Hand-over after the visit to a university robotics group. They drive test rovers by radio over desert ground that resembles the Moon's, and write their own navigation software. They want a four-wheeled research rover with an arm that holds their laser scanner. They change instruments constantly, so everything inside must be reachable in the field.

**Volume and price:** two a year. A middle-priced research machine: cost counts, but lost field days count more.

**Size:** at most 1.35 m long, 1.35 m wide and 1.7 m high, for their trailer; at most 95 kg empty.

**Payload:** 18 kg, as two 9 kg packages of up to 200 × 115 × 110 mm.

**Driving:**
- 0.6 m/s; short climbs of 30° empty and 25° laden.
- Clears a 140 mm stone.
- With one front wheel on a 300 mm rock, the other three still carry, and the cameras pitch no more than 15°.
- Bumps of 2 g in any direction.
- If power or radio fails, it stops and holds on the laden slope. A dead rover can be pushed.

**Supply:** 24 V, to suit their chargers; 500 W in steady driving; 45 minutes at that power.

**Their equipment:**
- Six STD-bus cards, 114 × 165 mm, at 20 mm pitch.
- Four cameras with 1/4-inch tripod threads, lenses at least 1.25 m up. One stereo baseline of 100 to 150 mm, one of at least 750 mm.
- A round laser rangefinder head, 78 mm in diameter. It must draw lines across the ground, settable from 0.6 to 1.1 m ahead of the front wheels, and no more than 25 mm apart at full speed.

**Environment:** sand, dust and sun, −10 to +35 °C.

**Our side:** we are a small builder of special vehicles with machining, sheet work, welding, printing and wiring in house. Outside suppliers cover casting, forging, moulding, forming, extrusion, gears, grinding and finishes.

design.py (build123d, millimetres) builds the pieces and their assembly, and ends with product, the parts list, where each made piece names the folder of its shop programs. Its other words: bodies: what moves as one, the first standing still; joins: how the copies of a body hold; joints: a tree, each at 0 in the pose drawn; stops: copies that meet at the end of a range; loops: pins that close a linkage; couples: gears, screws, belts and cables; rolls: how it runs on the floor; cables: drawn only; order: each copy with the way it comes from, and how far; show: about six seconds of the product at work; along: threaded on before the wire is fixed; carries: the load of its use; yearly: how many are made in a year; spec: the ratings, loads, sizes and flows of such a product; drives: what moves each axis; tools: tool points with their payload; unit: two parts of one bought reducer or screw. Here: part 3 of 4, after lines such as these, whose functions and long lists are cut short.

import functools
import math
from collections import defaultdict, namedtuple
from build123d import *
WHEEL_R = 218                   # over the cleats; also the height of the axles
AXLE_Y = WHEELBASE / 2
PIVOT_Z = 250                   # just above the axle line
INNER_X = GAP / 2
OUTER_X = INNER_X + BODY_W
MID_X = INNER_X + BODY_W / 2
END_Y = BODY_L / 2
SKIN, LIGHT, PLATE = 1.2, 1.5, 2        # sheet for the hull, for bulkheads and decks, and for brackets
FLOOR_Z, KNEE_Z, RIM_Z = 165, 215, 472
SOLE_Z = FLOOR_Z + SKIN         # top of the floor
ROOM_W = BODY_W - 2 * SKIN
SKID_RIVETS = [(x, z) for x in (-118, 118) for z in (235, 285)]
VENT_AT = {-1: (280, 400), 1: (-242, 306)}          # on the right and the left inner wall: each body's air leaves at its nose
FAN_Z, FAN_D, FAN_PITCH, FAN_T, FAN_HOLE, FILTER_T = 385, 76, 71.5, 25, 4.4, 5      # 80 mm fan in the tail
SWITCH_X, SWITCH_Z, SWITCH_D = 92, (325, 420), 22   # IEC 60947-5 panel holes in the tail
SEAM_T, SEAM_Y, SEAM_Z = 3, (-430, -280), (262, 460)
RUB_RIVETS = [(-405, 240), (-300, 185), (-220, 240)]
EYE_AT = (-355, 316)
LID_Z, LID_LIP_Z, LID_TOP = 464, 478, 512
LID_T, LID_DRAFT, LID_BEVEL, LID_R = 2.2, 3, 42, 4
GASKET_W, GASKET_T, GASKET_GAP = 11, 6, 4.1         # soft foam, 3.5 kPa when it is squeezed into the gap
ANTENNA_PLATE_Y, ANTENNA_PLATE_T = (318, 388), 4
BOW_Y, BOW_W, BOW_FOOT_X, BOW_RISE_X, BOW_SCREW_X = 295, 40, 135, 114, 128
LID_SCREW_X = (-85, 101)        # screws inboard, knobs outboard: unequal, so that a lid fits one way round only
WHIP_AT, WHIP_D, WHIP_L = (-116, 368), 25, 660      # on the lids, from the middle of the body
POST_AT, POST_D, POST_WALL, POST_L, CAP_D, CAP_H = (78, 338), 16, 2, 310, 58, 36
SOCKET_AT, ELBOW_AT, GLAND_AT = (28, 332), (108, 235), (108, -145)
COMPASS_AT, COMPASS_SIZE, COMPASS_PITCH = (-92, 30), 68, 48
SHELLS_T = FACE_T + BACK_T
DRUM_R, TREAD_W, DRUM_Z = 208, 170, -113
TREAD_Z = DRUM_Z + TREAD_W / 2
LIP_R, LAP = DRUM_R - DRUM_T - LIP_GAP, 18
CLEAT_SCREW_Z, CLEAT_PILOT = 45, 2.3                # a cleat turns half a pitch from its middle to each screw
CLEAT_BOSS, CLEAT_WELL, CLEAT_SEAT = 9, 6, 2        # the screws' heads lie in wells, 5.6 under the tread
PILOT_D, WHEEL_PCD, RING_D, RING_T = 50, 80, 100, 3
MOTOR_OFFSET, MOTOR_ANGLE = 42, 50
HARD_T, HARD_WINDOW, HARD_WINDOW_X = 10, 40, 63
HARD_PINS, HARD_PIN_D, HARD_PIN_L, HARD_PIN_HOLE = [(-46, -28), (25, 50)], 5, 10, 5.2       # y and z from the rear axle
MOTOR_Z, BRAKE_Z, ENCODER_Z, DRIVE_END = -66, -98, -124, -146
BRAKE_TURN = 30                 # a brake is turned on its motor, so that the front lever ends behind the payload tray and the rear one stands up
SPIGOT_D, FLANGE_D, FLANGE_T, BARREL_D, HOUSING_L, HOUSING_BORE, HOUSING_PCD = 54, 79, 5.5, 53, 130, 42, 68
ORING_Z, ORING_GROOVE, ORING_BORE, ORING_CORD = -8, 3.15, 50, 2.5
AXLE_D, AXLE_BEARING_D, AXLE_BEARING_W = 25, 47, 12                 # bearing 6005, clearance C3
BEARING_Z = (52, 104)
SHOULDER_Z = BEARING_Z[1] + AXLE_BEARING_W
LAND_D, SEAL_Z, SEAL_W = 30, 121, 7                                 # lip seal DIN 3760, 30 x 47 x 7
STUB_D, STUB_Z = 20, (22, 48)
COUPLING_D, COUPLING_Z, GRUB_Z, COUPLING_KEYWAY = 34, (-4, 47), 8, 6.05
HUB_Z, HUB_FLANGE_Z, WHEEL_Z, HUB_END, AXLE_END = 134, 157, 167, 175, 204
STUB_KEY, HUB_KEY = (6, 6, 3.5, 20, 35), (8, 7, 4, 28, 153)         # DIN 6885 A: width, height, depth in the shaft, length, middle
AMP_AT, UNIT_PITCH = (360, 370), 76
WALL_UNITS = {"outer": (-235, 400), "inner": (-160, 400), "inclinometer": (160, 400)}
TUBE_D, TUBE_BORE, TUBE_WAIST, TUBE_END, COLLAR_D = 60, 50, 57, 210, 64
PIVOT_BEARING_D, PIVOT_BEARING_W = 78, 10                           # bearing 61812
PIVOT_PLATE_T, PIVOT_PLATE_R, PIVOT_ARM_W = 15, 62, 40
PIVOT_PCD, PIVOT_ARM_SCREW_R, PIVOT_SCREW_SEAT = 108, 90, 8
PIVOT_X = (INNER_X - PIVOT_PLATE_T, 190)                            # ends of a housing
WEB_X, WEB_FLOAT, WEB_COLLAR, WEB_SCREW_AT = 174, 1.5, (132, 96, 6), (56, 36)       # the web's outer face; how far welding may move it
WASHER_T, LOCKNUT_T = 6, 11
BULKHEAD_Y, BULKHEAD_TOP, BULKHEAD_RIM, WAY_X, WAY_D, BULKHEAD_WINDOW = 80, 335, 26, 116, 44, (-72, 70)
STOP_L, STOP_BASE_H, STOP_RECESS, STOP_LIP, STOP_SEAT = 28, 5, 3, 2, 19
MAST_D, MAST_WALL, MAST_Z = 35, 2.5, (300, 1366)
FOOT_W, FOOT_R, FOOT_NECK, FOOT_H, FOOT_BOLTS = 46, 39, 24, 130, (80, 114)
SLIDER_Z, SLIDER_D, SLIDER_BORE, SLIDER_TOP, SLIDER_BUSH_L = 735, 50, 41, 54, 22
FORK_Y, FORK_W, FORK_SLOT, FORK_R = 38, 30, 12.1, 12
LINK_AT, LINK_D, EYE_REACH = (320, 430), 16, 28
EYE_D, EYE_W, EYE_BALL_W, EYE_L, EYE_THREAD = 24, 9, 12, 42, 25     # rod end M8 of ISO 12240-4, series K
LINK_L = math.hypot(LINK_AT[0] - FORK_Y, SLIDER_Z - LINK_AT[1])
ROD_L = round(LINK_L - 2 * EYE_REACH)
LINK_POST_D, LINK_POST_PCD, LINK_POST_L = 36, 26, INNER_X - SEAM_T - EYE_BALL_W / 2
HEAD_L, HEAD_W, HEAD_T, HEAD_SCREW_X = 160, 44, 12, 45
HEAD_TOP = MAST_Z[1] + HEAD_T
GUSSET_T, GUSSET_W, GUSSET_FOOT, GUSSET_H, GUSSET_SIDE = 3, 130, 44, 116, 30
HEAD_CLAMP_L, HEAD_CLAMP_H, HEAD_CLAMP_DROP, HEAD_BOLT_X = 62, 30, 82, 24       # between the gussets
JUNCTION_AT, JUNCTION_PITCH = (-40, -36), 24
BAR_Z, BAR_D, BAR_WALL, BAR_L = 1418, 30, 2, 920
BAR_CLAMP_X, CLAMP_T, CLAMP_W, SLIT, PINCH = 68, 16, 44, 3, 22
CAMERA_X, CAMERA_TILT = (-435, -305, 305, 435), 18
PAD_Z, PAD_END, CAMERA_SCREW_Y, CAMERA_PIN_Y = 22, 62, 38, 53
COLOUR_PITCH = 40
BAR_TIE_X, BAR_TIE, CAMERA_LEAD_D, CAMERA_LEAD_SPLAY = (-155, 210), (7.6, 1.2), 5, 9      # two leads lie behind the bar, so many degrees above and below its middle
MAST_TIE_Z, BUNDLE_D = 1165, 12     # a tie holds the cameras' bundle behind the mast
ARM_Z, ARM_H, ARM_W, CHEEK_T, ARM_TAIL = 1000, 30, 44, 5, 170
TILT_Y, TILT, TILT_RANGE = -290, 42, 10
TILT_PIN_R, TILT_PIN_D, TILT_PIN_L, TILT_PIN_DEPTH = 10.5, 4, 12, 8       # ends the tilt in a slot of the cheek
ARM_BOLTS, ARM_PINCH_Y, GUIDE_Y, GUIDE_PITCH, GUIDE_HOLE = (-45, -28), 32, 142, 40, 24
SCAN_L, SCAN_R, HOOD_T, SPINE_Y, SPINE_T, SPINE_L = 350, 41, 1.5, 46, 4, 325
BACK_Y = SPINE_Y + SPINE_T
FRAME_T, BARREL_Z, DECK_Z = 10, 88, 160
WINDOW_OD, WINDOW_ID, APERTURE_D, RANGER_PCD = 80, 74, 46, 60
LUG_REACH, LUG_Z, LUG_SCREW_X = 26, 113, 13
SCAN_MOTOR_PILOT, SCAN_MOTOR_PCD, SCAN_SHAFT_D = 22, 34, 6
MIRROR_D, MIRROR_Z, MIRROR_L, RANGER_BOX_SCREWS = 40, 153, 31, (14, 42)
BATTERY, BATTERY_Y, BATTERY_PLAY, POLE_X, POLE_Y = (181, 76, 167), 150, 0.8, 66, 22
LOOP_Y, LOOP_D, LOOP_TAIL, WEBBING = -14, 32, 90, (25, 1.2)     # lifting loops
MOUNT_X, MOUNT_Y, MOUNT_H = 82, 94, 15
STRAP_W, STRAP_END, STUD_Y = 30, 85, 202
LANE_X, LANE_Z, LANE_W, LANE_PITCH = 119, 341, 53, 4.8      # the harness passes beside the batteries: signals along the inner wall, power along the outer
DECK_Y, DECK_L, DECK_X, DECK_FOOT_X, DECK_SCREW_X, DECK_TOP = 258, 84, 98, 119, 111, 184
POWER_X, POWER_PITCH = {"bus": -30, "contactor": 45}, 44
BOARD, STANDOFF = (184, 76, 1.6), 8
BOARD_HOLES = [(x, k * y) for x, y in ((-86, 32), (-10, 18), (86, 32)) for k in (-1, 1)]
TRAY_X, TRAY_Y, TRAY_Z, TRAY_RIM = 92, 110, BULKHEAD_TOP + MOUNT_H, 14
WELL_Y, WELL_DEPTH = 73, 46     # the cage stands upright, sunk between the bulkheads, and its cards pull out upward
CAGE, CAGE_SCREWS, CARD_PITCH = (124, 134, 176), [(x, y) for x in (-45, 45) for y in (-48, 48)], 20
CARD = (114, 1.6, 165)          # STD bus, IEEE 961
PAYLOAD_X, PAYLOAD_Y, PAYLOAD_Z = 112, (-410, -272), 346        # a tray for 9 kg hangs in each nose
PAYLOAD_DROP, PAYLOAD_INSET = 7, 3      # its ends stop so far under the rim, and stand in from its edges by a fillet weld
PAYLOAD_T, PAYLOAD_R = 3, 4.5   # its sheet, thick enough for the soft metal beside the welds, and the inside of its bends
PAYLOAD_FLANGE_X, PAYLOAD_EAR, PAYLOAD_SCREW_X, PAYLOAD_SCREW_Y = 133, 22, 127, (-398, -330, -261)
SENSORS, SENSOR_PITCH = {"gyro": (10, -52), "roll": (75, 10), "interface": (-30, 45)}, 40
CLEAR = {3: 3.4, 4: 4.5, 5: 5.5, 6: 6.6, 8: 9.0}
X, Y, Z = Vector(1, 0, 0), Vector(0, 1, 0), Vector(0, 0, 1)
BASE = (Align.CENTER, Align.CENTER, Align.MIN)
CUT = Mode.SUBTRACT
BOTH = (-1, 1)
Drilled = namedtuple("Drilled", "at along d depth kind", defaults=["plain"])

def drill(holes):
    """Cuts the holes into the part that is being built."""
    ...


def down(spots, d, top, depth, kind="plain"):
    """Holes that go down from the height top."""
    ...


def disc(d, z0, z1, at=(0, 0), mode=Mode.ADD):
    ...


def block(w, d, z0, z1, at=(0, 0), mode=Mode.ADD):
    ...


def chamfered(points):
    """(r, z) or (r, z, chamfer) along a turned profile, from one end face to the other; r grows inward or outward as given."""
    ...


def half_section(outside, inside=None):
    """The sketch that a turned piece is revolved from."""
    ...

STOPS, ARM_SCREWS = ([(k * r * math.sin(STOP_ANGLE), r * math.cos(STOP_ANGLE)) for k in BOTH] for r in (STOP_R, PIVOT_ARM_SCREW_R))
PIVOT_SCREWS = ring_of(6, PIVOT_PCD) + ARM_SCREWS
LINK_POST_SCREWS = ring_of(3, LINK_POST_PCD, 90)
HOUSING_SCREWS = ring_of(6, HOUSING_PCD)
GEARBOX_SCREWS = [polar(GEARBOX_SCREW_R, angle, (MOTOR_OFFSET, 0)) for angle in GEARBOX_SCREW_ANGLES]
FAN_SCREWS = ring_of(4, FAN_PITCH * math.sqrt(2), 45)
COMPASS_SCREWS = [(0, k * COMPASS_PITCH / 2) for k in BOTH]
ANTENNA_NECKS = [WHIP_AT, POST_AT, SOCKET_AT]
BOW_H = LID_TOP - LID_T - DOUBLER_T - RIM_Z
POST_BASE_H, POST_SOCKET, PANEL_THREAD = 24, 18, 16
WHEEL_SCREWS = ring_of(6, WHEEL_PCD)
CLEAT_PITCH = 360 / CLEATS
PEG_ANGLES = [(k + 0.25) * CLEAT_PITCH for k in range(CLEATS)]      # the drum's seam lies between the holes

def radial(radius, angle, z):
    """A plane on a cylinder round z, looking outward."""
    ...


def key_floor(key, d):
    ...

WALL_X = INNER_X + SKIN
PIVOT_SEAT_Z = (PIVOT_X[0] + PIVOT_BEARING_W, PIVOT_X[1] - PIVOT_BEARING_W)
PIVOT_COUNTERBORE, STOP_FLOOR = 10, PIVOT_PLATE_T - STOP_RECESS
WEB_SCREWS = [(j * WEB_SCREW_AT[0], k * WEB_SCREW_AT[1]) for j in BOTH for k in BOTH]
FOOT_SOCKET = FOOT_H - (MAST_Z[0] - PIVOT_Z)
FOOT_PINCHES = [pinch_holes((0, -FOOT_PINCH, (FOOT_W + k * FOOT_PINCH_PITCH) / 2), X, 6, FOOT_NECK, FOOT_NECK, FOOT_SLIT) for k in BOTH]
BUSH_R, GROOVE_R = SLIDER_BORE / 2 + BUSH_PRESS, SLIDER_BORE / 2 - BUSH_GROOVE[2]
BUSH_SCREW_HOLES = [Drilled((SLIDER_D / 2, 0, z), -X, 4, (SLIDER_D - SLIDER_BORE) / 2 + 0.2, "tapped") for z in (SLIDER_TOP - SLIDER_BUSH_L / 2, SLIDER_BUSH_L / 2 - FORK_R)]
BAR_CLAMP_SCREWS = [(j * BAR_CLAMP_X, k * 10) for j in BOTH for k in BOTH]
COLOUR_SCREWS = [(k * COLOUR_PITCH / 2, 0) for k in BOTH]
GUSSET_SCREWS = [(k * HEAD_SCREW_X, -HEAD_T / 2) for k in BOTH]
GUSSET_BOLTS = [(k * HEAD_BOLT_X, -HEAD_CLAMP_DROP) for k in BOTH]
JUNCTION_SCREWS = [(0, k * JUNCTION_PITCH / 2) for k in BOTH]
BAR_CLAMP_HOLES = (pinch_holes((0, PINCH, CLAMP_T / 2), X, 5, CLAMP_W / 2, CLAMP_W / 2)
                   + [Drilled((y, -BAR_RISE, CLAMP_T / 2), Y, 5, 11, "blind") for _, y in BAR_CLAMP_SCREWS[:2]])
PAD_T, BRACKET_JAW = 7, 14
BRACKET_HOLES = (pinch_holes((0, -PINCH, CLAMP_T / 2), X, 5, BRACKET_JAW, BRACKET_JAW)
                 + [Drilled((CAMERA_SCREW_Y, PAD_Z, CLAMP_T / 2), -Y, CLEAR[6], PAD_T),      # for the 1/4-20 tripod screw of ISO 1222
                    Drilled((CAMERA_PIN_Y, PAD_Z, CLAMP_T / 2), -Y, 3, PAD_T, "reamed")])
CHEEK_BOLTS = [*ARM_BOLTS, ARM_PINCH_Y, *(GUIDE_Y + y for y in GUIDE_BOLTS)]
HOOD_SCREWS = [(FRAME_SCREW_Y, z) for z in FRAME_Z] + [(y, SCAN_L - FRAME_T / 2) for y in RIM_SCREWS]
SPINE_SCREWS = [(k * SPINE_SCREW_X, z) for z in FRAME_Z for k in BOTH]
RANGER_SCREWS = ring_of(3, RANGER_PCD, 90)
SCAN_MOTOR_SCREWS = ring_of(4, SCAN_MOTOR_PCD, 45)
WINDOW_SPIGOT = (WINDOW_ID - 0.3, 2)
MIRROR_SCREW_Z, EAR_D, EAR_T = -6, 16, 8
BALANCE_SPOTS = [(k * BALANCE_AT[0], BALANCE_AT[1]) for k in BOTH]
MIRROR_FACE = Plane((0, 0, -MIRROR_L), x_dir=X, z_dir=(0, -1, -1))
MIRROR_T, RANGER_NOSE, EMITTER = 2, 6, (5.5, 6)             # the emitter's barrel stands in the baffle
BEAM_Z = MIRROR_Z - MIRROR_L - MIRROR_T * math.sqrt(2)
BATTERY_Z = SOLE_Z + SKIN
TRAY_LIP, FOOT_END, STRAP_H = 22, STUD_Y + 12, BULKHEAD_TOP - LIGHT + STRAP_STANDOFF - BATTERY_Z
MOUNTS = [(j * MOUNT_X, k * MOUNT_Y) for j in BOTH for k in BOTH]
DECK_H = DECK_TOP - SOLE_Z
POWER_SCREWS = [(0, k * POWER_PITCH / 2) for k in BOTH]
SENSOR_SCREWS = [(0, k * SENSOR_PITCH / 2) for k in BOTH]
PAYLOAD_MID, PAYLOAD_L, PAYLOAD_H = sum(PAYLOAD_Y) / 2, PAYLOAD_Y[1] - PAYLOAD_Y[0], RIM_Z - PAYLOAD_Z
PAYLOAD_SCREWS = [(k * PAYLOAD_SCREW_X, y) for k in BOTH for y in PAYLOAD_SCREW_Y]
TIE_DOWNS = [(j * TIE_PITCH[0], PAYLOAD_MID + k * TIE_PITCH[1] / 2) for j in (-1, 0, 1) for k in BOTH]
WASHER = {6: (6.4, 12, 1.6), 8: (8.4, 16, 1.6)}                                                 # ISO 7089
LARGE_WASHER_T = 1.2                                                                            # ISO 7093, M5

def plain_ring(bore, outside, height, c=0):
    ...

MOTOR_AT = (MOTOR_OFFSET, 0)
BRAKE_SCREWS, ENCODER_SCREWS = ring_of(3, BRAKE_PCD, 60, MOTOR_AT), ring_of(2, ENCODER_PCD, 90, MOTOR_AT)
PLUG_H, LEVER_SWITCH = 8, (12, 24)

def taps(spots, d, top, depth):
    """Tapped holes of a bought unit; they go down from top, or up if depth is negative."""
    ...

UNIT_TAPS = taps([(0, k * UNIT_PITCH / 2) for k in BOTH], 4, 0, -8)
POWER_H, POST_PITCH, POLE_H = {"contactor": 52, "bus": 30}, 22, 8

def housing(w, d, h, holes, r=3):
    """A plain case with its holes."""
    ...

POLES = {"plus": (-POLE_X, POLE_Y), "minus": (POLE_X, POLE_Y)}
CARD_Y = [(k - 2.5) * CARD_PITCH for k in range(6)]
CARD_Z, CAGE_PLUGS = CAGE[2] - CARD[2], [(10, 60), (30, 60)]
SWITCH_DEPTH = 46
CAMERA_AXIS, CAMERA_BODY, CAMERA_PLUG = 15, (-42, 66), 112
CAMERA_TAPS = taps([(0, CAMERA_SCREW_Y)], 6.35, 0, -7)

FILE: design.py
def make_stereo_camera():
    """With lens, hood and plug; it looks along -y."""
    with BuildPart() as camera:
        block(44, CAMERA_BODY[1] - CAMERA_BODY[0], 0, 2 * CAMERA_AXIS, (0, sum(CAMERA_BODY) / 2))
        fillet(camera.edges().filter_by(Axis.Y), 4)
        optics = [(8, -CAMERA_PLUG), (10, -CAMERA_PLUG + 20), (10, -CAMERA_BODY[1]), (13, -CAMERA_BODY[1]), (13, 48), (16, 48), (16, 62), (15, 62), (15, 68),
                  (17, 68), (17, 84), (19, 88), (19, 108), (17, 108), (15, 90)]
        revolve(Plane((0, 0, CAMERA_AXIS), x_dir=X, z_dir=-Y) * half_section(optics), Axis((0, 0, CAMERA_AXIS), Y))
        drill(CAMERA_TAPS + [Drilled((0, CAMERA_PIN_Y, 0), Z, 3.1, 4)])
    return camera.part


def make_colour_camera():
    with BuildPart() as camera:
        block(26, 56, 0, 22)
        block(COLOUR_PITCH + 10, 20, 0, 3)
        with Locations(Plane((0, -28, 11), z_dir=-Y)):
            Cylinder(9, 16, align=BASE)
        drill(down(COLOUR_SCREWS, CLEAR[3], 3, 3))
    return camera.part


JUNCTION, JUNCTION_TAPS = (44, 40, 26), taps(JUNCTION_SCREWS, 4, 0, -8)
JUNCTION_PLUGS = [(14, -8), (14, 8), (-14, 8), (-14, -8), (0, 0)]


def make_junction_box():
    with BuildPart() as box:
        add(housing(*JUNCTION, JUNCTION_TAPS))
        for at in JUNCTION_PLUGS:
            disc(9, JUNCTION[2], JUNCTION[2] + PLUG_H, at)
        block(16, PLUG_H, 5, 21, (0, -JUNCTION[1] / 2 - PLUG_H / 2))
    return box.part


RANGER_TAPS = taps(RANGER_SCREWS, 4, BARREL_Z, 10)
RANGER_BOX, RANGER_BOX_TAPS = (72, 56, 38), taps([(0, z - 28) for z in RANGER_BOX_SCREWS], 4, 0, -8)
RANGER_PLUG = 22
SCAN_MOTOR_L, SCAN_MOTOR_TAPS = 190, taps(SCAN_MOTOR_SCREWS, 4, 0, -10)


def make_laser_ranger():
    with BuildPart() as ranger:
        lens = BARREL_Z + RANGER_NOSE
        revolve(half_section(chamfered([(39, 0, 3), (39, BARREL_Z), (APERTURE_D / 2 - 0.05, BARREL_Z), (APERTURE_D / 2 - 0.05, lens, 1)])), Axis.Z)
        disc(EMITTER[0], lens, lens + EMITTER[1])
        with PolarLocations(41, 12, 15):
            Cylinder(4, BARREL_Z - 8, align=BASE, mode=CUT)
        drill(RANGER_TAPS)
    return ranger.part


def make_ranger_electronics():
    with BuildPart() as box:
        add(housing(*RANGER_BOX, RANGER_BOX_TAPS))
        for x in (-RANGER_PLUG, 0, RANGER_PLUG):
            disc(12, RANGER_BOX[2], RANGER_BOX[2] + PLUG_H, (x, 0))
    return box.part


def make_scanner_window():
    return plain_ring(WINDOW_ID, WINDOW_OD, DECK_Z - BARREL_Z - FRAME_T)


def make_scan_motor_case():
    with BuildPart() as motor:
        pilot = SCAN_MOTOR_PILOT / 2 - 0.03
        revolve(half_section([(pilot, -3), (pilot, 0), (25, 0), (25, 128), (27, 128), (27, 166), (24, 170), (11, 170), (9, SCAN_MOTOR_L)]), Axis.Z)
        disc(SCAN_SHAFT_D + 0.04, -3, 160, mode=CUT)
        disc(30, 20, 110, mode=CUT)
        drill(SCAN_MOTOR_TAPS)
    return motor.part


def make_scan_motor_rotor():
    with BuildPart() as rotor:
        disc(SCAN_SHAFT_D - 0.02, MIRROR_Z - DECK_Z - FRAME_T - 16, 158)
        disc(29, 20.2, 109.8)
    return rotor.part


def make_mirror():
    with BuildPart() as mirror:
        with BuildSketch():
            Ellipse(MIRROR_D / 2 - 1, (MIRROR_D / 2 - 1.5) * math.sqrt(2))
        extrude(amount=MIRROR_T)
    return mirror.part


# ======================================================================== Where each copy stands, and the order of assembly

# Each screw without a lock nut gets medium threadlocker, but for those of lids and battery straps.

PLACES, BODIES, JOINS, ORDER = defaultdict(list), defaultdict(list), [], []
SIDES = {-1: "right", 1: "left"}
ENDS = {-1: "front", 1: "rear"}
SIDE = {-1: Rot(0, 0, 180), 1: Location()}          # the right body is the left one turned round
MID = {s: Pos(s * MID_X, 0, 0) for s in BOTH}       # equipment faces the same way in both
PARTS = {}                                          # copies that joints and drives name


def aim(at, z, x=None):
    return Location(Plane(at, x_dir=x, z_dir=z))


def spot(frame, *at):
    return (frame * Pos(*at)).position


def way(frame, direction):
    return (frame * Pos(direction)).position - frame.position


def numbers(vector):
    return [round(v, 4) + 0.0 for v in vector]


def put(piece, place, body):
    """Places a copy, and gives its name."""
    PLACES[piece].append(place)
    BODIES[body].append(name := f"{piece}-{len(PLACES[piece])}")
    return name


def join(kind, first, *others):
    JOINS.extend([first, other, kind] for other in others)


def come(copies, direction=None, travel=0):
    step = {"put": [copies] if isinstance(copies, str) else list(copies)}
    return step | {"from": numbers(Vector(direction).normalized()), "travel": travel} if direction else step


def thread_in(copies, *moves):
    """A way in that turns corners."""
    return come(copies) | {"path": [numbers(move) for move in moves]}


def from_above(step, *moves):
    """The same step for a place under the rim of a tub."""
    return thread_in(step["put"], Vector(step["from"]) * step["travel"], *moves, Z * 300)


def aside(name, *steps):
    ORDER.append({"group": name, "steps": list(steps)})
    return "@" + name


def fit(piece, places, body, travel, back=False):
    """Copies that come in along their own z, or against it."""
    return come([put(piece, place, body) for place in places], way(places[0], -Z if back else Z), travel)


def screws(kind, d, length, frame, spots, body, z=0, flip=False):
    """Screws whose heads bear on the frame's plane at z, from above or (flip) from below."""
    places = [frame * Pos(x, y, z) * Rot(180 * flip, 0, 0) for x, y in spots]
    return fit(f"{kind} screw M{d}x{length}", places, body, length + 3)


def bolts(d, length, frame, spots, grip, body):
    """Through bolts from the frame's z = 0, with lock nuts behind."""
    return [screws("Cap", d, length, frame, spots, body),
            fit(f"Lock nut M{d}", [frame * Pos(x, y, -grip) * Rot(180, 0, 0) for x, y in spots], body, length - grip + 3)]


def pressed(piece, places, sheet, body, travel=6, back=False):
    step = fit(piece, places, body, travel, back)
    join("press", sheet, *step["put"])
    return step


def under(x, y, z):
    return Pos(x, y, z) * Rot(180, 0, 0)


def wall_face(s, x, outward):
    """A frame on a wall of body s whose x and y are the wall's y and z; outward is 1 if its z points away from the gap."""
    return SIDE[s] * aim((x, 0, 0), outward * X, outward * Y)


def on_wall(spots, outward, centre=(0, 0)):
    return [(outward * (centre[0] + y), centre[1] + z) for y, z in spots]


def drive_frame(s, end):
    """end is counted in the body's own frame."""
    return SIDE[s] * aim((OUTER_X, end * AXLE_Y, WHEEL_R), X, (0, -end * math.cos(math.radians(MOTOR_ANGLE)), math.sin(math.radians(MOTOR_ANGLE))))


def brake_frame(s, end):
    return drive_frame(s, end) * Pos(*MOTOR_AT) * Rot(0, 0, -s * BRAKE_TURN) * Pos(-MOTOR_OFFSET, 0)


def amplifier_frame(s, end):
    return SIDE[s] * aim((OUTER_X - SKIN, end * AMP_AT[0], AMP_AT[1]), -X, -end * Y)


def unit_frame(s, station):
    return SIDE[s] * aim((WALL_X, *WALL_UNITS[station]), X, Y)


def corner(s, end):
    return f"{SIDES[s]} {ENDS[s * end]}"


def web_frame(s, x):
    """Round the pivot, looking outward."""
    return SIDE[s] * aim((x, 0, PIVOT_Z), X, Y)


def build_tub(s):
    body, side, out = f"{SIDES[s]} body", SIDE[s], s * X
    belly, inner = put("Belly", MID[s], body), put(f"{SIDES[s].title()} inner wall", side * Pos(INNER_X, 0, 0), body)
    outer = put("Outer wall", side * Pos(OUTER_X, 0, 0) * Rot(0, 0, 180), body)
    bulkheads = {end: put(f"{ENDS[end].title()} bulkhead", side * Pos(MID_X, end * BULKHEAD_Y, 0), body) for end in BOTH}
    web = put("Pivot web", web_frame(s, WEB_X - PLATE), body)
    PARTS[f"{SIDES[s]} tub"], PARTS[f"{SIDES[s]} hull"] = (inner, web), (inner, outer, belly)
    join("weld", belly, inner, outer, web, *bulkheads.values())     # TIG, from outside; the corners under the rim are welded shut
    for sheet in bulkheads.values():
        join("weld", sheet, inner, outer, web)
    rim = [(BOW_SCREW_X, k * BOW_Y) for k in BOTH] + [(PAYLOAD_SCREW_X, y) for y in PAYLOAD_SCREW_Y]
    nuts = {wall: [MID[s] * under(k * x, y, RIM_Z - SKIN) for x, y in rim] for wall, k in ((inner, -s), (outer, s))}
    nuts |= {sheet: [side * under(MID_X + x, end * MOUNT_Y, BULKHEAD_TOP - LIGHT) for x in (-MOUNT_X, MOUNT_X)] for end, sheet in bulkheads.items()}
    more = {sheet: [pressed("Strap standoff", [side * Pos(MID_X, end * MOUNT_Y, BULKHEAD_TOP - LIGHT)], sheet, body, 10, True)] for end, sheet in bulkheads.items()}
    more[inner] = [pressed("Clinch nut M5", [web_frame(s, WALL_X) * Pos(y, z) for y, z in PIVOT_SCREWS], inner, body)]
    ready = {sheet: aside(f"{sheet} with nuts", come(sheet), pressed("Clinch nut M4", places, sheet, body), *more.get(sheet, [])) for sheet, places in nuts.items()}
    ready[web] = aside(f"{web} with nuts", come(web), pressed("Clinch nut M5", [web_frame(s, WEB_X - PLATE) * under(y, z, 0) for y, z in WEB_SCREWS], web, body))
    steps = [come(belly), come(ready[inner], -out, 40), *(come(ready[sheet], out, ROOM_W + 5) for sheet in (*bulkheads.values(), web)), come(ready[outer], out, 40)]
    for end, sheet in bulkheads.items():
        grommet = put("Grommet", side * aim((MID_X + WAY_X, end * BULKHEAD_Y, PIVOT_Z), end * Y), body)
        join("snap", grommet, sheet)
        steps.append(come(grommet, way(side, end * Y), 8))
        for k in BOTH:
            clip = put("Cable clip", side * Pos(MID_X + k * LANE_X, end * MOUNT_Y, BULKHEAD_TOP), body)
            join("glue", clip, sheet)
            steps.append(thread_in(clip, Z * 10, -k * out * 60, Z * 150))
    for end in BOTH:
        place = side * aim((OUTER_X - SKIN - HARD_T * (end > 0), end * AXLE_Y, WHEEL_R), end * X, end * Y)
        plate, bond = put("Hard point", place, body), put("Corner bond", place, body)
        pins = pressed("Dowel pin 5x10", [side * aim((OUTER_X - HARD_PIN_L, end * (AXLE_Y + y), WHEEL_R + z), X) for y, z in HARD_PINS], plate, body, HARD_PIN_L + 2)
        join("glue", plate, outer)      # epoxy, where the tub is masked from the paint; two bolts in the gearhead's holes clamp it while it cures
        join("glue", bond, plate, belly)
        steps += [thread_in(aside(f"{corner(s, end)} hard point", come(plate), pins), -out * 60, way(side, -end * Y) * 40, Z * 320), come(bond) | {"in_place": "poured"}]
        nose = MID[s] * Rot(0, 0, 90 + 90 * end)
        steps.append(come(put("Nose skid", nose, body), (0, end, -1), 60))
        steps.append(fit("Rivet", [nose * aim((x, -END_Y - SKIN, z), -Y) for x, z in SKID_RIVETS], body, 10))
    mat = put("Vent filter", side * aim((WALL_X, *VENT_AT[s]), X, Y), body)
    join("glue", mat, inner)
    steps.append(thread_in(mat, out * 45, Z * (LID_TOP - VENT_AT[s][1] + 8)))
    seam = put("Seam plate", side * Pos(INNER_X - SEAM_T, 0, 0), body)
    join("glue", seam, inner)
    steps += [come([seam, put("Rub plate", side * Pos(INNER_X - SKIN, 0, 0), body)], -out, 10),
              fit("Rivet", [side * aim((INNER_X - SKIN, *at), -X) for at in RUB_RIVETS], body, 10),
              fit("Eye bolt", [side * aim((INNER_X - SEAM_T, *EYE_AT), -X, Z)], body, 17),
              from_above(fit("Lock nut M6", [side * aim((WALL_X, *EYE_AT), X)], body, 45))]
    return steps


def build_pivot(s):
    """Housing, bearings, plate and stops go in from the gap as one unit; the collar then fixes its far end where it lies."""
    body, out, (wall, web) = f"{SIDES[s]} body", s * X, PARTS[f"{SIDES[s]} tub"]
    gap = SIDE[s] * aim((INNER_X, 0, PIVOT_Z), -X, -Y)
    barrel, plate = put("Pivot housing", web_frame(s, 0), body), put("Pivot plate", gap, body)
    join("glue", plate, barrel, wall)       # retaining compound on the housing; epoxy on the wall, where it is masked from the paint
    unit = [come(barrel), come(plate, -out, PIVOT_PLATE_T + 5)]
    for k, x in zip(BOTH, (PIVOT_X[0], PIVOT_SEAT_Z[1])):
        rings = [put("Pivot bearing outer", web_frame(s, x), body), put("Pivot bearing inner", web_frame(s, x), "mast")]
        join("press", barrel, rings[0])
        unit.append(come(rings, k * out, PIVOT_BEARING_W + 3))
    for end, at in zip(BOTH, STOPS[::-1]):
        post, buffer = put("Stop post", gap * Pos(*at, STOP_FLOOR), body), put("Stop buffer", gap * Pos(*at, STOP_FLOOR + STOP_BASE_H), body)
        PARTS[f"{corner(s, end)} stop"] = buffer
        join("press", post, buffer)
        unit.append(come(aside(f"{corner(s, end)} stop", come(post), come(buffer, -out, STOP_L)), -out, 10))
    unit.append(screws("Cap", 8, 30, gap, STOPS, body, STOP_FLOOR + STOP_SEAT))
    collar, face = put("Web collar", web_frame(s, WEB_X), body), web_frame(s, WEB_X + WEB_COLLAR[2])
    join("glue", collar, barrel, web)       # epoxy
    return [come(aside(f"{SIDES[s]} pivot unit", *unit), -out, PIVOT_X[1] - INNER_X + 5), screws("Cap", 5, 12, gap, PIVOT_SCREWS, body, PIVOT_SCREW_SEAT),
            thread_in(collar, out * 25, Z * 290), from_above(fit("Collar washer", [face * Pos(*at) for at in WEB_SCREWS], body, 20)),
            from_above(screws("Cap", 5, 12, face, WEB_SCREWS, body, LARGE_WASHER_T), out * 10)]

def build_drive(s, end):
    name, body, frame, out = corner(s, end), f"{SIDES[s]} body", drive_frame(s, end), s * X
    wheel, rotor, radial = f"{name} wheel", f"{name} armature", way(drive_frame(s, end), X)
    axle, barrel = put("Axle", frame, wheel), put("Axle housing", frame, body)
    bearings = [[put("Axle bearing inner", frame * Pos(0, 0, z), wheel), put("Axle bearing outer", frame * Pos(0, 0, z), body)] for z in BEARING_Z]
    join("press", axle, *(inner for inner, _ in bearings))
    clips = [put("Axle circlip", frame * Pos(0, 0, BEARING_Z[0] - 1.2), wheel), put("Housing circlip", frame * Pos(0, 0, SHOULDER_Z), body)]
    join("snap", clips[0], axle)
    join("snap", clips[1], barrel)
    keys = [put(piece, frame * Pos(key_floor(key, d), 0, key[4]), wheel) for piece, key, d in (("Coupling key", STUB_KEY, STUB_D), ("Hub key", HUB_KEY, AXLE_D))]
    seal = put("Lip seal", frame * Pos(0, 0, SEAL_Z), body)
    join("press", seal, barrel)
    spindle = aside(f"{name} spindle", come(axle), come(bearings[1], -out, 100),
                    come(put("Bearing spacer", frame * Pos(0, 0, BEARING_Z[0] + AXLE_BEARING_W), wheel), -out, 85),
                    come(put("Outer spacer", frame * Pos(0, 0, BEARING_Z[0] + AXLE_BEARING_W), body), -out, 85),
                    come(bearings[0], -out, 45), come(clips[0], -out, 33), come(keys[0], radial, 8))
    axle_unit = aside(f"{name} axle unit", come(barrel), come(spindle, out, 112), come(clips[1], out, 91), come(seal, out, 86), come(keys[1], radial, 8),
                      come(put("O-ring", frame * Pos(0, 0, ORING_Z + ORING_GROOVE / 2), body), -out, 10))

    gearmotor = [put("Gearhead case", frame, body), put("Gearhead output", frame, wheel), put("Motor stator", frame, body), put("Motor armature", frame, rotor)]
    turned = brake_frame(s, end)
    brake = [put("Brake body", turned, body), put("Brake disc", frame, rotor)]
    encoder = [put("Encoder case", turned, body), put("Encoder disc", frame, rotor)]
    join("glue", gearmotor[3], brake[1], encoder[1])        # retaining compound; the flat carries the brake's torque
    PARTS[name] = gearmotor
    motor_unit = aside(f"{name} gearmotor", come(gearmotor), come(brake, -out, 48), screws("Cap", 4, 30, turned, BRAKE_SCREWS, body, ENCODER_Z, True),
                        come(encoder, -out, 22), screws("Cap", 3, 25, turned, ENCODER_SCREWS, body, DRIVE_END, True),
                        come(put("Coupling", frame, wheel), out, 28),
                        fit("Set screw M5x6", [frame * aim((key_floor(STUB_KEY, STUB_D) + STUB_KEY[1] + 6, 0, GRUB_Z), X)], wheel, 9))
    amplifier = amplifier_frame(s, end)
    # The housing goes in first: its bore centres the gearhead, and the axle is turned by hand until its key enters the coupling
    return [come(axle_unit, out, 40), screws("Cap", 6, 16, frame, HOUSING_SCREWS, body, FLANGE_T),
            thread_in(motor_unit, -out * 85, way(SIDE[s], -end * Y) * 45, Z * 310),
            screws("Button", 6, 20, frame, GEARBOX_SCREWS, body),
            thread_in(put("Servo amplifier", amplifier, body), -out * 40, Z * 160),
            screws("Button", 4, 8, amplifier, [tap.at[:2] for tap in UNIT_TAPS], body, -SKIN, True),
            come(put("Hub", frame, wheel), out, 75), come(put("Hub washer", frame * Pos(0, 0, HUB_END), wheel), out, 33),
            come(put("Lock nut M16", frame * Pos(0, 0, HUB_END + WASHER_T), wheel), out, 27)]     # 40 Nm


CLEAT_PHASE = {"right front": 7.5, "right rear": 10.5, "left front": 1.5, "left rear": 4.5}


def build_wheel(s, end):
    name, out = corner(s, end), s * X
    wheel, frame = f"{name} wheel", drive_frame(s, end) * Pos(0, 0, WHEEL_Z)
    tread = frame * Pos(0, 0, TREAD_Z) * Rot(0, 0, CLEAT_PHASE[name])
    drum, back, face = put("Wheel drum", tread, wheel), put("Wheel back", frame, wheel), put("Wheel face", frame, wheel)
    # The shells are bolted together and set into the drum on a flat table, where the back's lip and the drum's edge stand level; three shims centre them
    bonds = [put("Lip bond", tread * Pos(0, 0, z), wheel) for z in (-TREAD_W / 2, TREAD_W / 2 - LAP)]
    for bond, shell in zip(bonds, (back, face)):
        join("glue", bond, drum, shell)     # the lips are masked from the paint
    steps, PARTS[f"{name} tread"] = [come(drum), come(back, -out, 120), come(face, out, 60), come(bonds) | {"in_place": "poured"}], []
    hand = -end
    for angle in PEG_ANGLES:
        place = tread * Rot(0, 0, angle)
        bar = put("Right-hand cleat" if hand > 0 else "Left-hand cleat", place, wheel)
        join("glue", drum, bar)     # soft polyurethane sealant; it keeps grit from under the cleat and water out of the wheel
        PARTS[f"{name} tread"].append(bar)
        steps.append(come(bar, way(place, X), 25))
        steps += [fit("Tapping screw 2.9x6.5", [place * Location(radial(DRUM_R + CLEAT_SEAT, k * hand * CLEAT_PITCH / 2, k * CLEAT_SCREW_Z))], wheel, 18) for k in BOTH]
    return [come(aside(wheel, *steps), out, 140), come(put("Wheel ring", frame * Pos(0, 0, SHELLS_T), wheel), out, 85),
            screws("Cap", 6, 16, frame, WHEEL_SCREWS, wheel, SHELLS_T + RING_T)]


WALL_EQUIPMENT = {-1: {"outer": "Radio modem", "inner": "Video transmitter"}, 1: {"outer": "Converter 5 V", "inner": "Converter 12 V"}}
PANEL = {-1: {-1: "Stop button", 1: "Charge socket"}, 1: {1: "Stop button", -1: "Key switch"}}


def tail_frame(s, x, z):
    return MID[s] * aim((x, END_Y, z), Y, X)


def start_frame(s):
    return tail_frame(s, s * SWITCH_X, SWITCH_Z[0])


def isolator_frame(s):
    return tail_frame(s, -s * SWITCH_X, SWITCH_Z[0]) * Pos(0, 0, -SKIN)


def deck_frame(s, end):
    return MID[s] * Pos(0, end * DECK_Y, SOLE_Z)


def board_frame(s):
    return deck_frame(s, -1) * Pos(0, 0, DECK_H - LIGHT + STANDOFF)


def build_equipment(s):
    body, out, steps = f"{SIDES[s]} body", s * X, []
    fan = tail_frame(s, 0, FAN_Z)
    steps += [thread_in(put("Fan", fan * under(0, 0, -SKIN), body), -Y * 30, Z * 135), come(put("Fan filter", fan, body), Y, 10),
              screws("Button", 4, 40, fan, FAN_SCREWS, body, FILTER_T),
              from_above(fit("Lock nut M4", [fan * under(x, y, -SKIN - FAN_T) for x, y in FAN_SCREWS], body, 12))]
    steps += [thread_in(put("Isolator", isolator_frame(s), body), -Y * 60, Z * 175), fit("Panel nut", [isolator_frame(s) * Pos(0, 0, SKIN)], body, 35)]
    for piece, frame in (("Start button", start_frame(s)), *((piece, tail_frame(s, k * SWITCH_X, SWITCH_Z[1])) for k, piece in PANEL[s].items())):
        steps += [come(put(piece, frame, body), Y, SWITCH_DEPTH + 4), thread_in(put("Panel nut", frame * under(0, 0, -SKIN), body), -Y * 50, Z * 175)]
    for end, piece in ((-1, "Board deck"), (1, "Power deck")):
        frame = deck_frame(s, end)
        sheet, feet = put(piece, frame, body), [(k * DECK_SCREW_X, 0) for k in BOTH]
        fitted = [come(sheet), pressed("Clinch nut M4", [frame * Pos(x, y, LIGHT) for x, y in feet], sheet, body)]
        if end < 0:
            fitted += [pressed("Standoff", [frame * Pos(x, y, DECK_H - LIGHT) for x, y in BOARD_HOLES], sheet, body, 20, True),
                       come(put("Body board", board_frame(s), body), Z, 10), screws("Button", 3, 6, board_frame(s), BOARD_HOLES, body, BOARD[2])]
        else:
            units = {"Contactor": "contactor", "Bus block": "bus"}
            fitted += [come([put(unit, frame * Pos(POWER_X[key], 0, DECK_H), body) for unit, key in units.items()], Z, 10),
                       screws("Button", 4, 8, frame, [(x, y) for x in POWER_X.values() for _, y in POWER_SCREWS], body, DECK_H - LIGHT, True)]
        steps += [thread_in(aside(f"{SIDES[s]} {piece.lower()}", *fitted), Z * 8, -end * Y * 65, Z * 310), screws("Button", 4, 8, frame, feet, body, -SKIN, True)]
    for station, piece in (WALL_EQUIPMENT[s] | {"inclinometer": "Pitch inclinometer"}).items():
        frame = unit_frame(s, station)
        steps += [thread_in(put(piece, frame, body), out * 45, Z * 130), screws("Button", 4, 8, frame, [tap.at[:2] for tap in UNIT_TAPS], body, -SKIN, True)]
    return steps


def battery_frame(s, end):
    return MID[s] * Rot(0, 0, 90 - 90 * end) * Pos(0, BATTERY_Y, BATTERY_Z)


def build_batteries(s):
    """They go in after the electronics tray, and so come out without it. All four are changed together, equally charged."""
    body, trays, steps = f"{SIDES[s]} body", [], []
    for end in BOTH:
        frame = MID[s] * Rot(0, 0, 90 - 90 * end)
        tray = put("Battery tray", frame * Pos(0, 0, SOLE_Z), body)
        join("glue", tray, "Belly-1" if s < 0 else "Belly-2")
        group = aside(f"{SIDES[s]} {ENDS[end]} battery tray", come(tray), pressed("Stud", [frame * Pos(0, STUD_Y, SOLE_Z)], tray, body, 15, True))
        strap, pad = put("Battery strap", frame * Pos(0, 0, BATTERY_Z), body), put("Battery pad", frame * Pos(0, BATTERY_Y, BATTERY_Z + STRAP_H), body)
        join("glue", pad, strap)
        trays.append(come(group, Z, 310))
        battery, top = put("Battery", battery_frame(s, end), body), battery_frame(s, end) * Pos(0, 0, BATTERY[2])
        loops = [put("Lifting loop", top * Pos(k * BATTERY[0] / 2, LOOP_Y) * Rot(0, 0, 90 - 90 * k), body) for k in BOTH]
        join("glue", battery, *loops)
        steps += [come(aside(f"{SIDES[s]} {ENDS[end]} battery", come(battery), *(come(loop, way(top, k * X), 40) for loop, k in zip(loops, BOTH))), Z, 310),
                  *(fit(piece, [top * Pos(*POLES[pole], POLE_H)], body, 12) for piece, pole in (("Terminal fuse", "plus"), ("Terminal cover", "minus"))),
                  come(aside(f"{SIDES[s]} {ENDS[end]} strap", come(strap), come(pad, -Z, 10)), Z, 310),
                  fit("Lock nut M5", [frame * Pos(0, STUD_Y, BATTERY_Z + PLATE)], body, 12),
                  screws("Button", 4, 8, frame, [(0, MOUNT_Y)], body, BATTERY_Z + STRAP_H + PLATE)]
    return trays + build_tray(s) + steps


CAGE_FRAME = MID[-1] * Pos(0, 0, TRAY_Z - WELL_DEPTH + LIGHT)
CARDS = ["Motion card", "Analogue card", "Processor card", "Processor card", "Frame grabber", "Frame grabber"]


def build_tray(s):
    body, frame, last = f"{SIDES[s]} body", MID[s] * Pos(0, 0, TRAY_Z), []
    if s < 0:
        cage = put("Card cage", CAGE_FRAME, body)
        cards = [put(card, CAGE_FRAME * Pos(0, y, CARD_Z), body) for card, y in zip(CARDS, CARD_Y)]
        join("press", cage, *cards)     # sprung edge connectors, card guides and latches
        fitted = [come(put("Cage tray", frame, body)), come(cage, Z, WELL_DEPTH + 5), screws("Button", 4, 6, CAGE_FRAME, CAGE_SCREWS, body, -LIGHT, True)]
        last = [come(cards, Z, CARD[2] + 5)]
    else:
        units = {"Rate gyro": "gyro", "Roll inclinometer": "roll", "Sensor interface": "interface"}
        fitted = [come(put("Sensor tray", frame, body)), come([put(unit, frame * Pos(*SENSORS[key], LIGHT), body) for unit, key in units.items()], Z, 16),
                  screws("Button", 4, 8, frame, [(x + u, y + v) for x, y in SENSORS.values() for u, v in SENSOR_SCREWS], body, flip=True)]
    return [fit("Rubber mount", [frame * Pos(x, y, -MOUNT_H) for x, y in MOUNTS], body, 10),
            come(aside(f"{SIDES[s]} tray", *fitted), Z, 175), screws("Button", 4, 6, frame, MOUNTS, body, LIGHT), *last]


def build_payload_tray(s):
    body, frame = f"{SIDES[s]} body", MID[s] * Pos(0, 0, PAYLOAD_Z)
    tray = put("Payload tray", frame, body)
    ends = {k: put("Payload end", frame * aim((0, PAYLOAD_MID + k * (PAYLOAD_L / 2 - PAYLOAD_INSET - PAYLOAD_T), 0), k * Y, -k * X), body) for k in BOTH}
    join("weld", tray, *ends.values())      # TIG, from outside
    box = aside(f"{SIDES[s]} payload tray", come(tray), *(come(end, k * Y, 30) for k, end in ends.items()),
                pressed("Clinch nut M5", [frame * under(x, y, 0) for x, y in TIE_DOWNS], tray, body))
    return [come(box, Z, PAYLOAD_H + 10), screws("Button", 4, 8, frame, PAYLOAD_SCREWS, body, PAYLOAD_H + PAYLOAD_T)]


def lid_frame(s, at=(0, 0)):
    return MID[s] * Pos(*at, LID_TOP)


def build_lid(s):
    body, steps = f"{SIDES[s]} body", []
    for end in BOTH:
        frame = MID[s] * Pos(0, end * BOW_Y, RIM_Z) * SIDE[s]
        bow = put("Lid bow", frame, body)
        nuts = pressed("Clinch nut M5", [frame * under(x, 0, BOW_H - PLATE) for x in LID_SCREW_X], bow, body)
        steps += [come(aside(f"{SIDES[s]} {ENDS[end]} bow", come(bow), nuts), Z, 10),
                  screws("Button", 4, 8, frame, [(k * BOW_SCREW_X, 0) for k in BOTH], body, PLATE)]
    gasket = put("Lid gasket", MID[s] * Pos(0, 0, RIM_Z), body)
    join("glue", gasket, *PARTS[f"{SIDES[s]} hull"])
    shell, seal_frame = put(f"{SIDES[s].title()} lid", MID[s] * Pos(0, 0, LID_Z), body), put("Seal frame", MID[s] * Pos(0, 0, RIM_Z + GASKET_GAP), body)
    join("glue", seal_frame, shell)       # solvent cement
    doublers = [put("Lid doubler", MID[s] * Pos(0, end * BOW_Y, RIM_Z + BOW_H) * SIDE[s], body) for end in BOTH]
    join("glue", shell, *doublers)          # polyurethane
    fitted = [come(shell), come(doublers, -Z, 50)]
    if s < 0:
        fittings = {"Whip antenna": WHIP_AT, "Post base": POST_AT, "Video socket": SOCKET_AT, "Camera socket": ELBOW_AT, "Scanner socket": GLAND_AT}
        foot = lid_frame(s, POST_AT) * Pos(0, 0, POST_BASE_H - POST_SOCKET)
        plate = put("Antenna plate", lid_frame(s) * Pos(0, 0, -LID_T - ANTENNA_PLATE_T), body)
        join("glue", plate, shell)          # polyurethane
        fitted += [come(plate, -Z, 50),
                   come([put(piece, lid_frame(s, at) * Rot(0, 0, 180 * (at == GLAND_AT)), body) for piece, at in fittings.items()], Z, PANEL_THREAD + 4),
                   fit("Thin nut M16", [lid_frame(s, at) * under(0, 0, -LID_T - ANTENNA_PLATE_T * (at in ANTENNA_NECKS)) for at in fittings.values()], body, PANEL_THREAD + 2),
                   come(put("Antenna post", foot, body), Z, POST_SOCKET + 4), come(put("Video antenna", foot * Pos(0, 0, POST_L - 12), body), Z, 16)]
        join("glue", "Antenna post-1", "Post base-1", "Video antenna-1")
    else:
        frame = lid_frame(s, COMPASS_AT)
        fitted += [come(put("Compass", frame, body), Z, PANEL_THREAD + 4), screws("Button", 4, 8, frame, COMPASS_SCREWS, body, -LID_T, True)]
    inboard, outboard = ([(s * x, k * BOW_Y) for k in BOTH] for x in LID_SCREW_X)
    return steps + [come(gasket, Z, 45), thread_in(aside(f"{SIDES[s]} lid", *fitted, come(seal_frame, -Z, 20)), Z * 60, s * X * 320),
                    fit("Lid knob", [lid_frame(s, at) for at in outboard], body, 13),
                    fit("Lid washer", [lid_frame(s, at) for at in inboard], body, 5), screws("Button", 5, 12, lid_frame(s), inboard, body, LARGE_WASHER_T)]


def build_link(s):
    """The left body's link runs forward, the right body's aft."""
    link, side = f"{SIDES[s]} link", SIDE[s]
    top, bottom = Vector(0, -FORK_Y, SLIDER_Z), Vector(0, -LINK_AT[0], LINK_AT[1])
    frame = side * aim((top + bottom) / 2, top - bottom, X)
    steps = [come(put("Front link rod" if s > 0 else "Rear link rod", frame, link))]
    for k, end in enumerate((frame, frame * Rot(180, 0, 0))):
        eye = aside(f"{link} eye {k + 1}", come(put("Rod end", end * Pos(0, 0, LINK_L / 2), link)), fit("Thin nut M8", [end * Pos(0, 0, ROD_L / 2)], link, 22, True))
        steps.append(come(eye, way(end, Z), 18))
    post = side * aim((INNER_X - SEAM_T, -LINK_AT[0], LINK_AT[1]), -X, -Y)
    steps += [come(put("Link post", post, f"{SIDES[s]} body"), s * X, 10),
              fit("Shoulder screw 8x12", [post * Pos(0, 0, LINK_POST_L + EYE_BALL_W)], f"{SIDES[s]} body", 26)]
    pin = side * aim((FORK_W / 2, -FORK_Y, SLIDER_Z), X)
    return [come(aside(link, *steps), way(frame, -Z), 30), fit("Shoulder screw 8x30", [pin], "slider", 45),
            fit("Washer M6", [pin * under(0, 0, -FORK_W)], "slider", 14), fit("Lock nut M6", [pin * under(0, 0, -FORK_W - WASHER[6][2])], "slider", 13)]


FOOT_FRAME = aim((-FOOT_W / 2, 0, PIVOT_Z), X, Y)


def build_mast():
    foot = put("Mast foot", FOOT_FRAME, "mast")
    steps = [come(foot), come(put("Mast tube", Pos(0, 0, MAST_Z[0]), "mast"), Z, FOOT_SOCKET + 5),
             *bolts(6, 55, aim((FOOT_W / 2, 0, PIVOT_Z), X, Y), [(0, h) for h in FOOT_BOLTS], FOOT_W, "mast")]
    join("glue", foot, "Mast tube-1")       # retaining compound takes up the socket's play
    slider = put("Slider", Pos(0, 0, SLIDER_Z), "slider")
    bushes = [pressed("Slider bush", [place], slider, "slider", SLIDER_BUSH_L + 3) for place in (Pos(0, 0, SLIDER_Z + SLIDER_TOP), under(0, 0, SLIDER_Z - FORK_R))]
    grubs = fit("Set screw M4x5", [Pos(0, 0, SLIDER_Z) * aim((GROOVE_R + 5, 0, hole.at[2]), X) for hole in BUSH_SCREW_HOLES], "slider", 8)
    steps.append(come(aside("slider", come(slider), *bushes, grubs), Z, MAST_Z[1] - SLIDER_Z + 20))
    for s in BOTH:
        steps += build_link(s)

    cheek = aim((ARM_W / 2 + CHEEK_T, 0, ARM_Z), X, Y)
    arm = aside("arm", come(put("Arm cheek", cheek * Pos(0, 0, -ARM_W - 2 * CHEEK_T), "mast")),
                come([put("Arm clamp", Pos(0, 0, ARM_Z - ARM_H / 2), "mast"), put("Cable guide", Pos(0, GUIDE_Y, ARM_Z - ARM_H / 2), "mast")], X, 10),
                come(put("Arm cheek", cheek * Pos(0, 0, -CHEEK_T), "mast"), X, 10),
                *bolts(6, 65, cheek, [(y, 0) for y in CHEEK_BOLTS], ARM_W + 2 * CHEEK_T, "mast"))
    join("clamp", "Arm clamp-1", "Mast tube-1")
    steps.append(come(arm, Z, MAST_Z[1] - ARM_Z + 20))

    head = Pos(0, 0, MAST_Z[1])
    clamps = [aim((k * BAR_CLAMP_X - CLAMP_T / 2, 0, BAR_Z), X, Y) for k in BOTH]
    top = aside("mast head", come(put("Head plate", head, "mast")), come([put("Bar clamp", place, "mast") for place in clamps], Z, 10),
                screws("Cap", 5, 20, head, BAR_CLAMP_SCREWS, "mast", flip=True),
                come(put("Colour camera", head * Pos(0, 0, HEAD_T), "mast"), Z, 75), screws("Button", 3, 10, head, COLOUR_SCREWS, "mast", HEAD_T + 3))
    front, rear = aim((0, -HEAD_W / 2, HEAD_TOP), -Y, X), aim((0, HEAD_W / 2 + GUSSET_T, HEAD_TOP), -Y, X)
    back = aside("rear gusset", come(put("Rear gusset", rear, "mast")), come(put("Junction box", JUNCTION_FRAME, "mast"), Y, 10),
                 screws("Button", 4, 8, JUNCTION_FRAME, JUNCTION_SCREWS, "mast", -GUSSET_T, True))
    join("clamp", "Head clamp-1", "Mast tube-1")
    steps += [come(put("Head clamp", Pos(0, 0, HEAD_TOP - HEAD_CLAMP_DROP - HEAD_CLAMP_H / 2), "mast"), Z, HEAD_CLAMP_DROP + 10), come(top, Z, 12),
              come(put("Front gusset", front, "mast"), -Y, 10), screws("Button", 5, 12, front, GUSSET_SCREWS, "mast", GUSSET_T),
              come(back, Y, 10), screws("Button", 5, 12, rear, GUSSET_SCREWS, "mast", flip=True),
              *bolts(6, 60, front * Pos(0, 0, GUSSET_T), GUSSET_BOLTS, HEAD_W + 2 * GUSSET_T, "mast")]
    PARTS["bar clamps"] = clamps
    return aside("mast", *steps)


JUNCTION_FRAME = aim((JUNCTION_AT[0], HEAD_W / 2 + GUSSET_T, HEAD_TOP + JUNCTION_AT[1]), Y, -X)


def camera_frame(x):
    return Pos(x, 0, BAR_Z) * Rot(CAMERA_TILT, 0, 0)


def pinch_screw(frame, holes, length, body):
    """The screw of the first of pinch_holes()."""
    return fit(f"Cap screw M{holes[1].d}x{length}", [frame * aim(holes[0].at, -holes[0].along)], body, length + 3)


def build_cameras():
    bar = put("Crossbar", aim((0, 0, BAR_Z), X), "mast")
    join("clamp", bar, "Bar clamp-1", "Bar clamp-2")
    steps = [come(bar, X, BAR_L / 2 + HEAD_L), *(pinch_screw(place, BAR_CLAMP_HOLES, 40, "mast") for place in PARTS["bar clamps"])]
    for x in sorted(CAMERA_X, key=abs):
        frame = camera_frame(x)
        place = frame * aim((-CLAMP_T / 2, 0, 0), X, Y)
        bracket = put("Camera bracket", place, "mast")
        join("clamp", bracket, bar)
        unit = aside(f"camera at {x}", come(bracket), pinch_screw(place, BRACKET_HOLES, 25, "mast"),
                     pressed("Dowel pin 3x10", [frame * Pos(0, CAMERA_PIN_Y, PAD_Z - PAD_T)], bracket, "mast", 12),
                     fit("Stereo camera", [frame * Pos(0, 0, PAD_Z)], "mast", 8), fit("Camera screw", [frame * under(0, CAMERA_SCREW_Y, PAD_Z - PAD_T)], "mast", 16))
        steps.append(come(unit, X * x, BAR_L / 2 - abs(x) + 30))
    ties = {put("Cable tie", aim((x, 0, BAR_Z), X, Y), "mast"): bar for x in BAR_TIE_X} | {put("Mast tie", aim((0, 0, MAST_TIE_Z), Z, Y), "mast"): "Mast tube-1"}
    for tie, tube in ties.items():
        join("tie", tie, tube)
        steps.append(come(tie) | {"in_place": "tied"})
    return steps + [pressed("Bar plug", [aim((k * BAR_L / 2, 0, BAR_Z), k * X)], bar, "mast", 15) for k in BOTH]


SCANNER = Pos(0, TILT_Y, ARM_Z) * Rot(TILT, 0, 0) * Pos(0, -BACK_Y - LUG_REACH, -LUG_Z)
RANGER_BOX_FRAME = SCANNER * aim((0, BACK_Y, RANGER_BOX[1] / 2), Y, -X)


def build_scanner():
    up, ahead, spine = way(SCANNER, Z), way(SCANNER, -Y), SCANNER * aim((0, BACK_Y, 0), -Y, X)
    motor, holder = SCANNER * Pos(0, 0, DECK_Z + FRAME_T), SCANNER * Pos(0, 0, MIRROR_Z)
    mirror = aside("mirror", come(put("Mirror holder", holder, "mirror")), fit("Mirror", [holder * Location(MIRROR_FACE)], "mirror", 6),
                   come(put("Beam baffle", SCANNER * Pos(0, 0, BEAM_Z), "mirror"), way(holder, MIRROR_FACE.z_dir), 6),
                   fit("Balance weight", [holder * Pos(*at, -EAR_T) for at in BALANCE_SPOTS], "mirror", 10, True), screws("Button", 5, 16, holder, BALANCE_SPOTS, "mirror"))
    join("glue", "Mirror-1", "Mirror holder-1", "Beam baffle-1")       # epoxy; a jig on the shaft's hole centres the baffle
    upper = aside("mirror drive", come(put("Motor plate", motor * Rot(0, 180, 0), "scanner")),
                  come([put("Scan motor case", motor, "scanner"), put("Scan motor rotor", motor, "mirror")], up, 40),
                  screws("Button", 4, 20, SCANNER, SCAN_MOTOR_SCREWS, "scanner", DECK_Z - WINDOW_SPIGOT[1], True), come(mirror, -up, 20),
                  fit("Cap screw M6x25", [holder * aim((0, SCAN_SHAFT_D / 2 - 0.01 + 25, MIRROR_SCREW_Z), Y)], "mirror", 20))
    core = aside("scanner core", come(put("Laser ranger", SCANNER, "scanner")), come(put("Barrel plate", SCANNER * Pos(0, 0, BARREL_Z), "scanner"), up, 10),
                 screws("Button", 4, 20, SCANNER, RANGER_SCREWS, "scanner", BARREL_Z + FRAME_T + WINDOW_SPIGOT[1]),
                 come(put("Scanner window", SCANNER * Pos(0, 0, BARREL_Z + FRAME_T), "scanner"), up, 8), come(upper, up, 62))
    steps = [come(put("Scanner spine", spine, "scanner")),
             come([put("Tilt lug", SCANNER * aim((-ARM_W / 2, BACK_Y + LUG_REACH, LUG_Z), X, Y), "scanner"), put("Ranger electronics", RANGER_BOX_FRAME, "scanner")], -ahead, 10),
             screws("Button", 5, 12, spine, [(k * LUG_SCREW_X, LUG_Z) for k in BOTH], "scanner", SPINE_T),
             screws("Button", 4, 10, spine, [(0, z) for z in RANGER_BOX_SCREWS], "scanner", SPINE_T),
             come(core, ahead, 10), screws("Button", 4, 10, spine, SPINE_SCREWS, "scanner", flip=True),
             come(put("Scanner hood", SCANNER, "scanner"), ahead, 100), come(put("Hood rim", SCANNER * Pos(0, 0, SCAN_L - FRAME_T), "scanner"), up, 25)]
    for k in BOTH:
        flank = SCANNER * aim((k * (SCAN_R + HOOD_T), 0, 0), k * X, k * Y)
        steps.append(screws("Button", 4, 8, flank, [(k * y, z) for y, z in HOOD_SCREWS], "scanner"))
    hinge, grip = aim((ARM_W / 2 + CHEEK_T, TILT_Y, ARM_Z), X), ARM_W + 2 * CHEEK_T
    return [come(aside("scanner", *steps), ahead, 40), screws("Cap", 8, 70, hinge, [(0, 0)], "mast"),
            fit("Washer M8", [hinge * under(0, 0, -grip)], "mast", 20), fit("Lock nut M8", [hinge * under(0, 0, -grip - WASHER[8][2])], "mast", 18),
            pressed("Dowel pin 4x12", [aim((ARM_W / 2 - TILT_PIN_DEPTH + 0.5, TILT_Y + TILT_PIN_R, ARM_Z), X)], "Tilt lug-1", "scanner", TILT_PIN_L + 4)]


def build_rover():
    sides = {s: aside(f"{SIDES[s]} side", *build_tub(s), *build_pivot(s), *build_drive(s, -1), *build_drive(s, 1), *build_equipment(s)) for s in BOTH}
    tube = put("Pivot tube", aim((0, 0, PIVOT_Z), X), "mast")
    steps = [come(tube), come(build_mast(), -X, TUBE_END + 50), *(pinch_screw(FOOT_FRAME, holes, 40, "mast") for holes in FOOT_PINCHES),
             come(put("Pivot spacer", web_frame(-1, FOOT_W / 2), "mast"), -X, TUBE_END)]
    join("clamp", "Mast foot-1", tube)
    for s in BOTH:
        steps += [come(sides[s], s * X, TUBE_END), thread_in(put("Thrust washer", web_frame(s, PIVOT_X[1]), "mast"), s * X * 25, Z * 260),
                  thread_in(put("Pivot locknut", web_frame(s, PIVOT_X[1] + WASHER_T), "mast"), s * X * 20, Z * 265)]
    for s in BOTH:
        spots = on_wall(LINK_POST_SCREWS, 1, (-LINK_AT[0], LINK_AT[1]))
        steps.append(from_above(screws("Button", 5, 16, wall_face(s, WALL_X, 1), spots, f"{SIDES[s]} body"), s * X * 35))
        steps += build_batteries(s) + build_payload_tray(s) + build_wheel(s, -1) + build_wheel(s, 1) + build_lid(s)
    steps += build_cameras() + build_scanner()
    ORDER.extend(steps)


build_rover()


# ======================================================================== Cables

# Rails
#   24 V battery   each body: two 12 V 22 Ah batteries in series, each with a 30 A fuse on its plus pole; isolator; bus block; on 4 mm2
#                  bus block's fuses: contactor 25 A on 4 mm2, tie 15 A on 2.5 mm2, body board 7.5 A and charging socket 10 A on 1.5 mm2
#                  the tie through the pivot joins both bus blocks by the isolators' second poles, so that an open isolator leaves its body dead
#                  its return runs beside it from minus bar to minus bar, unswitched, on 6 mm2: 5 milliohms against 0.15 ohm through the signal grounds
#   24 V switched  each body: 50 A contactor, bus block, a 15 A fuse for each of two amplifiers of 6 A (12 A peak), on 2.5 mm2
#   24 V logic     each body: bus block, body board with a 6.3 A fuse and the master relay; brakes 2 x 0.3 A, contactor coil 0.2 A, fan 0.1 A; both converters (left) or radios (right)
#   12 V board     each body: 7812 on the body board, 30 mA; watchdog and pitch inclinometer
#   12 V, 4 A      converter in the left body, through the pivot to the cage; cameras, scanner, gyro, compass, roll inclinometer
#   5 V, 8 A       converter in the left body, through the pivot to the cage; cards, encoders, rangefinder
# Drivers and inputs
#   wheel motors          servo amplifier beside each, by its motor lead; command from the motion card by trunk and body board
#   amplifiers' ready contacts    shut while an amplifier has its supply and no fault; by the command leads, in series, to body board, trunk and motion card
#   contactors            stop chain and latching relay on their plus, the watchdog's MOSFET on their minus; a lead each
#   brakes                the same plus; on their minus a MOSFET of their own, whose gate is fed through both ready contacts and the motion card's release; a lead each
#   brake levers          each has a contact in both bodies' stop chains, by its brake's lead and the stop link
#   wheel encoders        motion card, by a lead each to the body board and the trunk
#   stop buttons, key, charging socket    each has a contact in both bodies' stop chains (loops A and B, and the stop link from board to board)
#   start buttons         either one sets both latching relays, by its lead and the stop link; the trunks report each latch to the motion card
#   key, third pole       both master relays, by the stop link
#   pitch inclinometers   body board and trunk; gyro, compass and roll inclinometer: sensor interface, through the pivot to the analogue card
#   fans                  body board
#   cameras               junction box, mast bundle, camera socket, frame grabber
#   mirror motor, its encoder, rangefinder    ranger electronics, scanner lead, scanner socket, processor card

CABLES, CABLE_BEND = [], 3.8    # radius of a bend, in diameters
RED, DARK, SIGNAL, SCREENED = "#c0281e rubber", "black rubber", "#8f9296 rubber", "#2d4f8e rubber"
OUTLETS = {"outlet A": "outer", "outlet B": "inner"}     # of the body board, and the wall units that they feed
POLE_Z = BATTERY_Z + BATTERY[2] + POLE_H + 5      # where the leads leave the terminals
LANES = {1: ["loop A", "supply", "fan", "rear encoder", "rear amplifier", "rear brake", "contactor", "loop B"],     # from -x to +x
         -1: ["outlet A", "outlet B", "loop A", "supply", "fan", "rear encoder", "rear amplifier", "rear brake", "contactor", "loop B"]}
OUTER_LANES = {"start": 122, "link": 128, "return": 133.5, "front amplifier": 140}      # outward from the middle of a body
WAY_U, RISER_U = WAY_X, 104     # through the grommets, and up beside the tray


def cable(d, finish, body, *corners, hangs=False):
    """Runs along the corners; one that hangs takes the widest bends that it can. A body's name among the corners hands the cable over to that body."""
    points, bodies = [], []
    for item in corners:
        if isinstance(item, str):
            body = item
        else:
            points.append(Vector(item))
            bodies.append(body)
    ways = [(b - a).normalized() for a, b in zip(points, points[1:])]
    halves = [0, *(math.radians(a.get_angle(b)) / 2 for a, b in zip(ways, ways[1:])), 0]
    widest = [((b - a).length - 2) / (math.tan(u) + math.tan(v) + 1e-6) for a, b, u, v in zip(points, points[1:], halves, halves[1:])]
    through = [(bodies[0], points[0], ways[0])]
    for k, (body, at, half, before, after) in enumerate(zip(bodies[1:], points[1:], halves[1:], ways, ways[1:])):
        radius = min(widest[k:k + 2]) if hangs else CABLE_BEND * d
        reach, middle = radius * math.tan(half), (before + after).normalized()
        bulge = (after - before).normalized() * radius * (1 / math.cos(half) - 1) if half > 0.3 else None
        through += [(body, at - before * reach, before), *([(body, at + bulge, middle)] if bulge else []), (body, at + after * reach, after)]
    through.append((bodies[-1], points[-1], ways[-1]))
    CABLES.append({"d": d, "finish": finish, "through": [[body, numbers(at), numbers(along)] for body, at, along in through]})
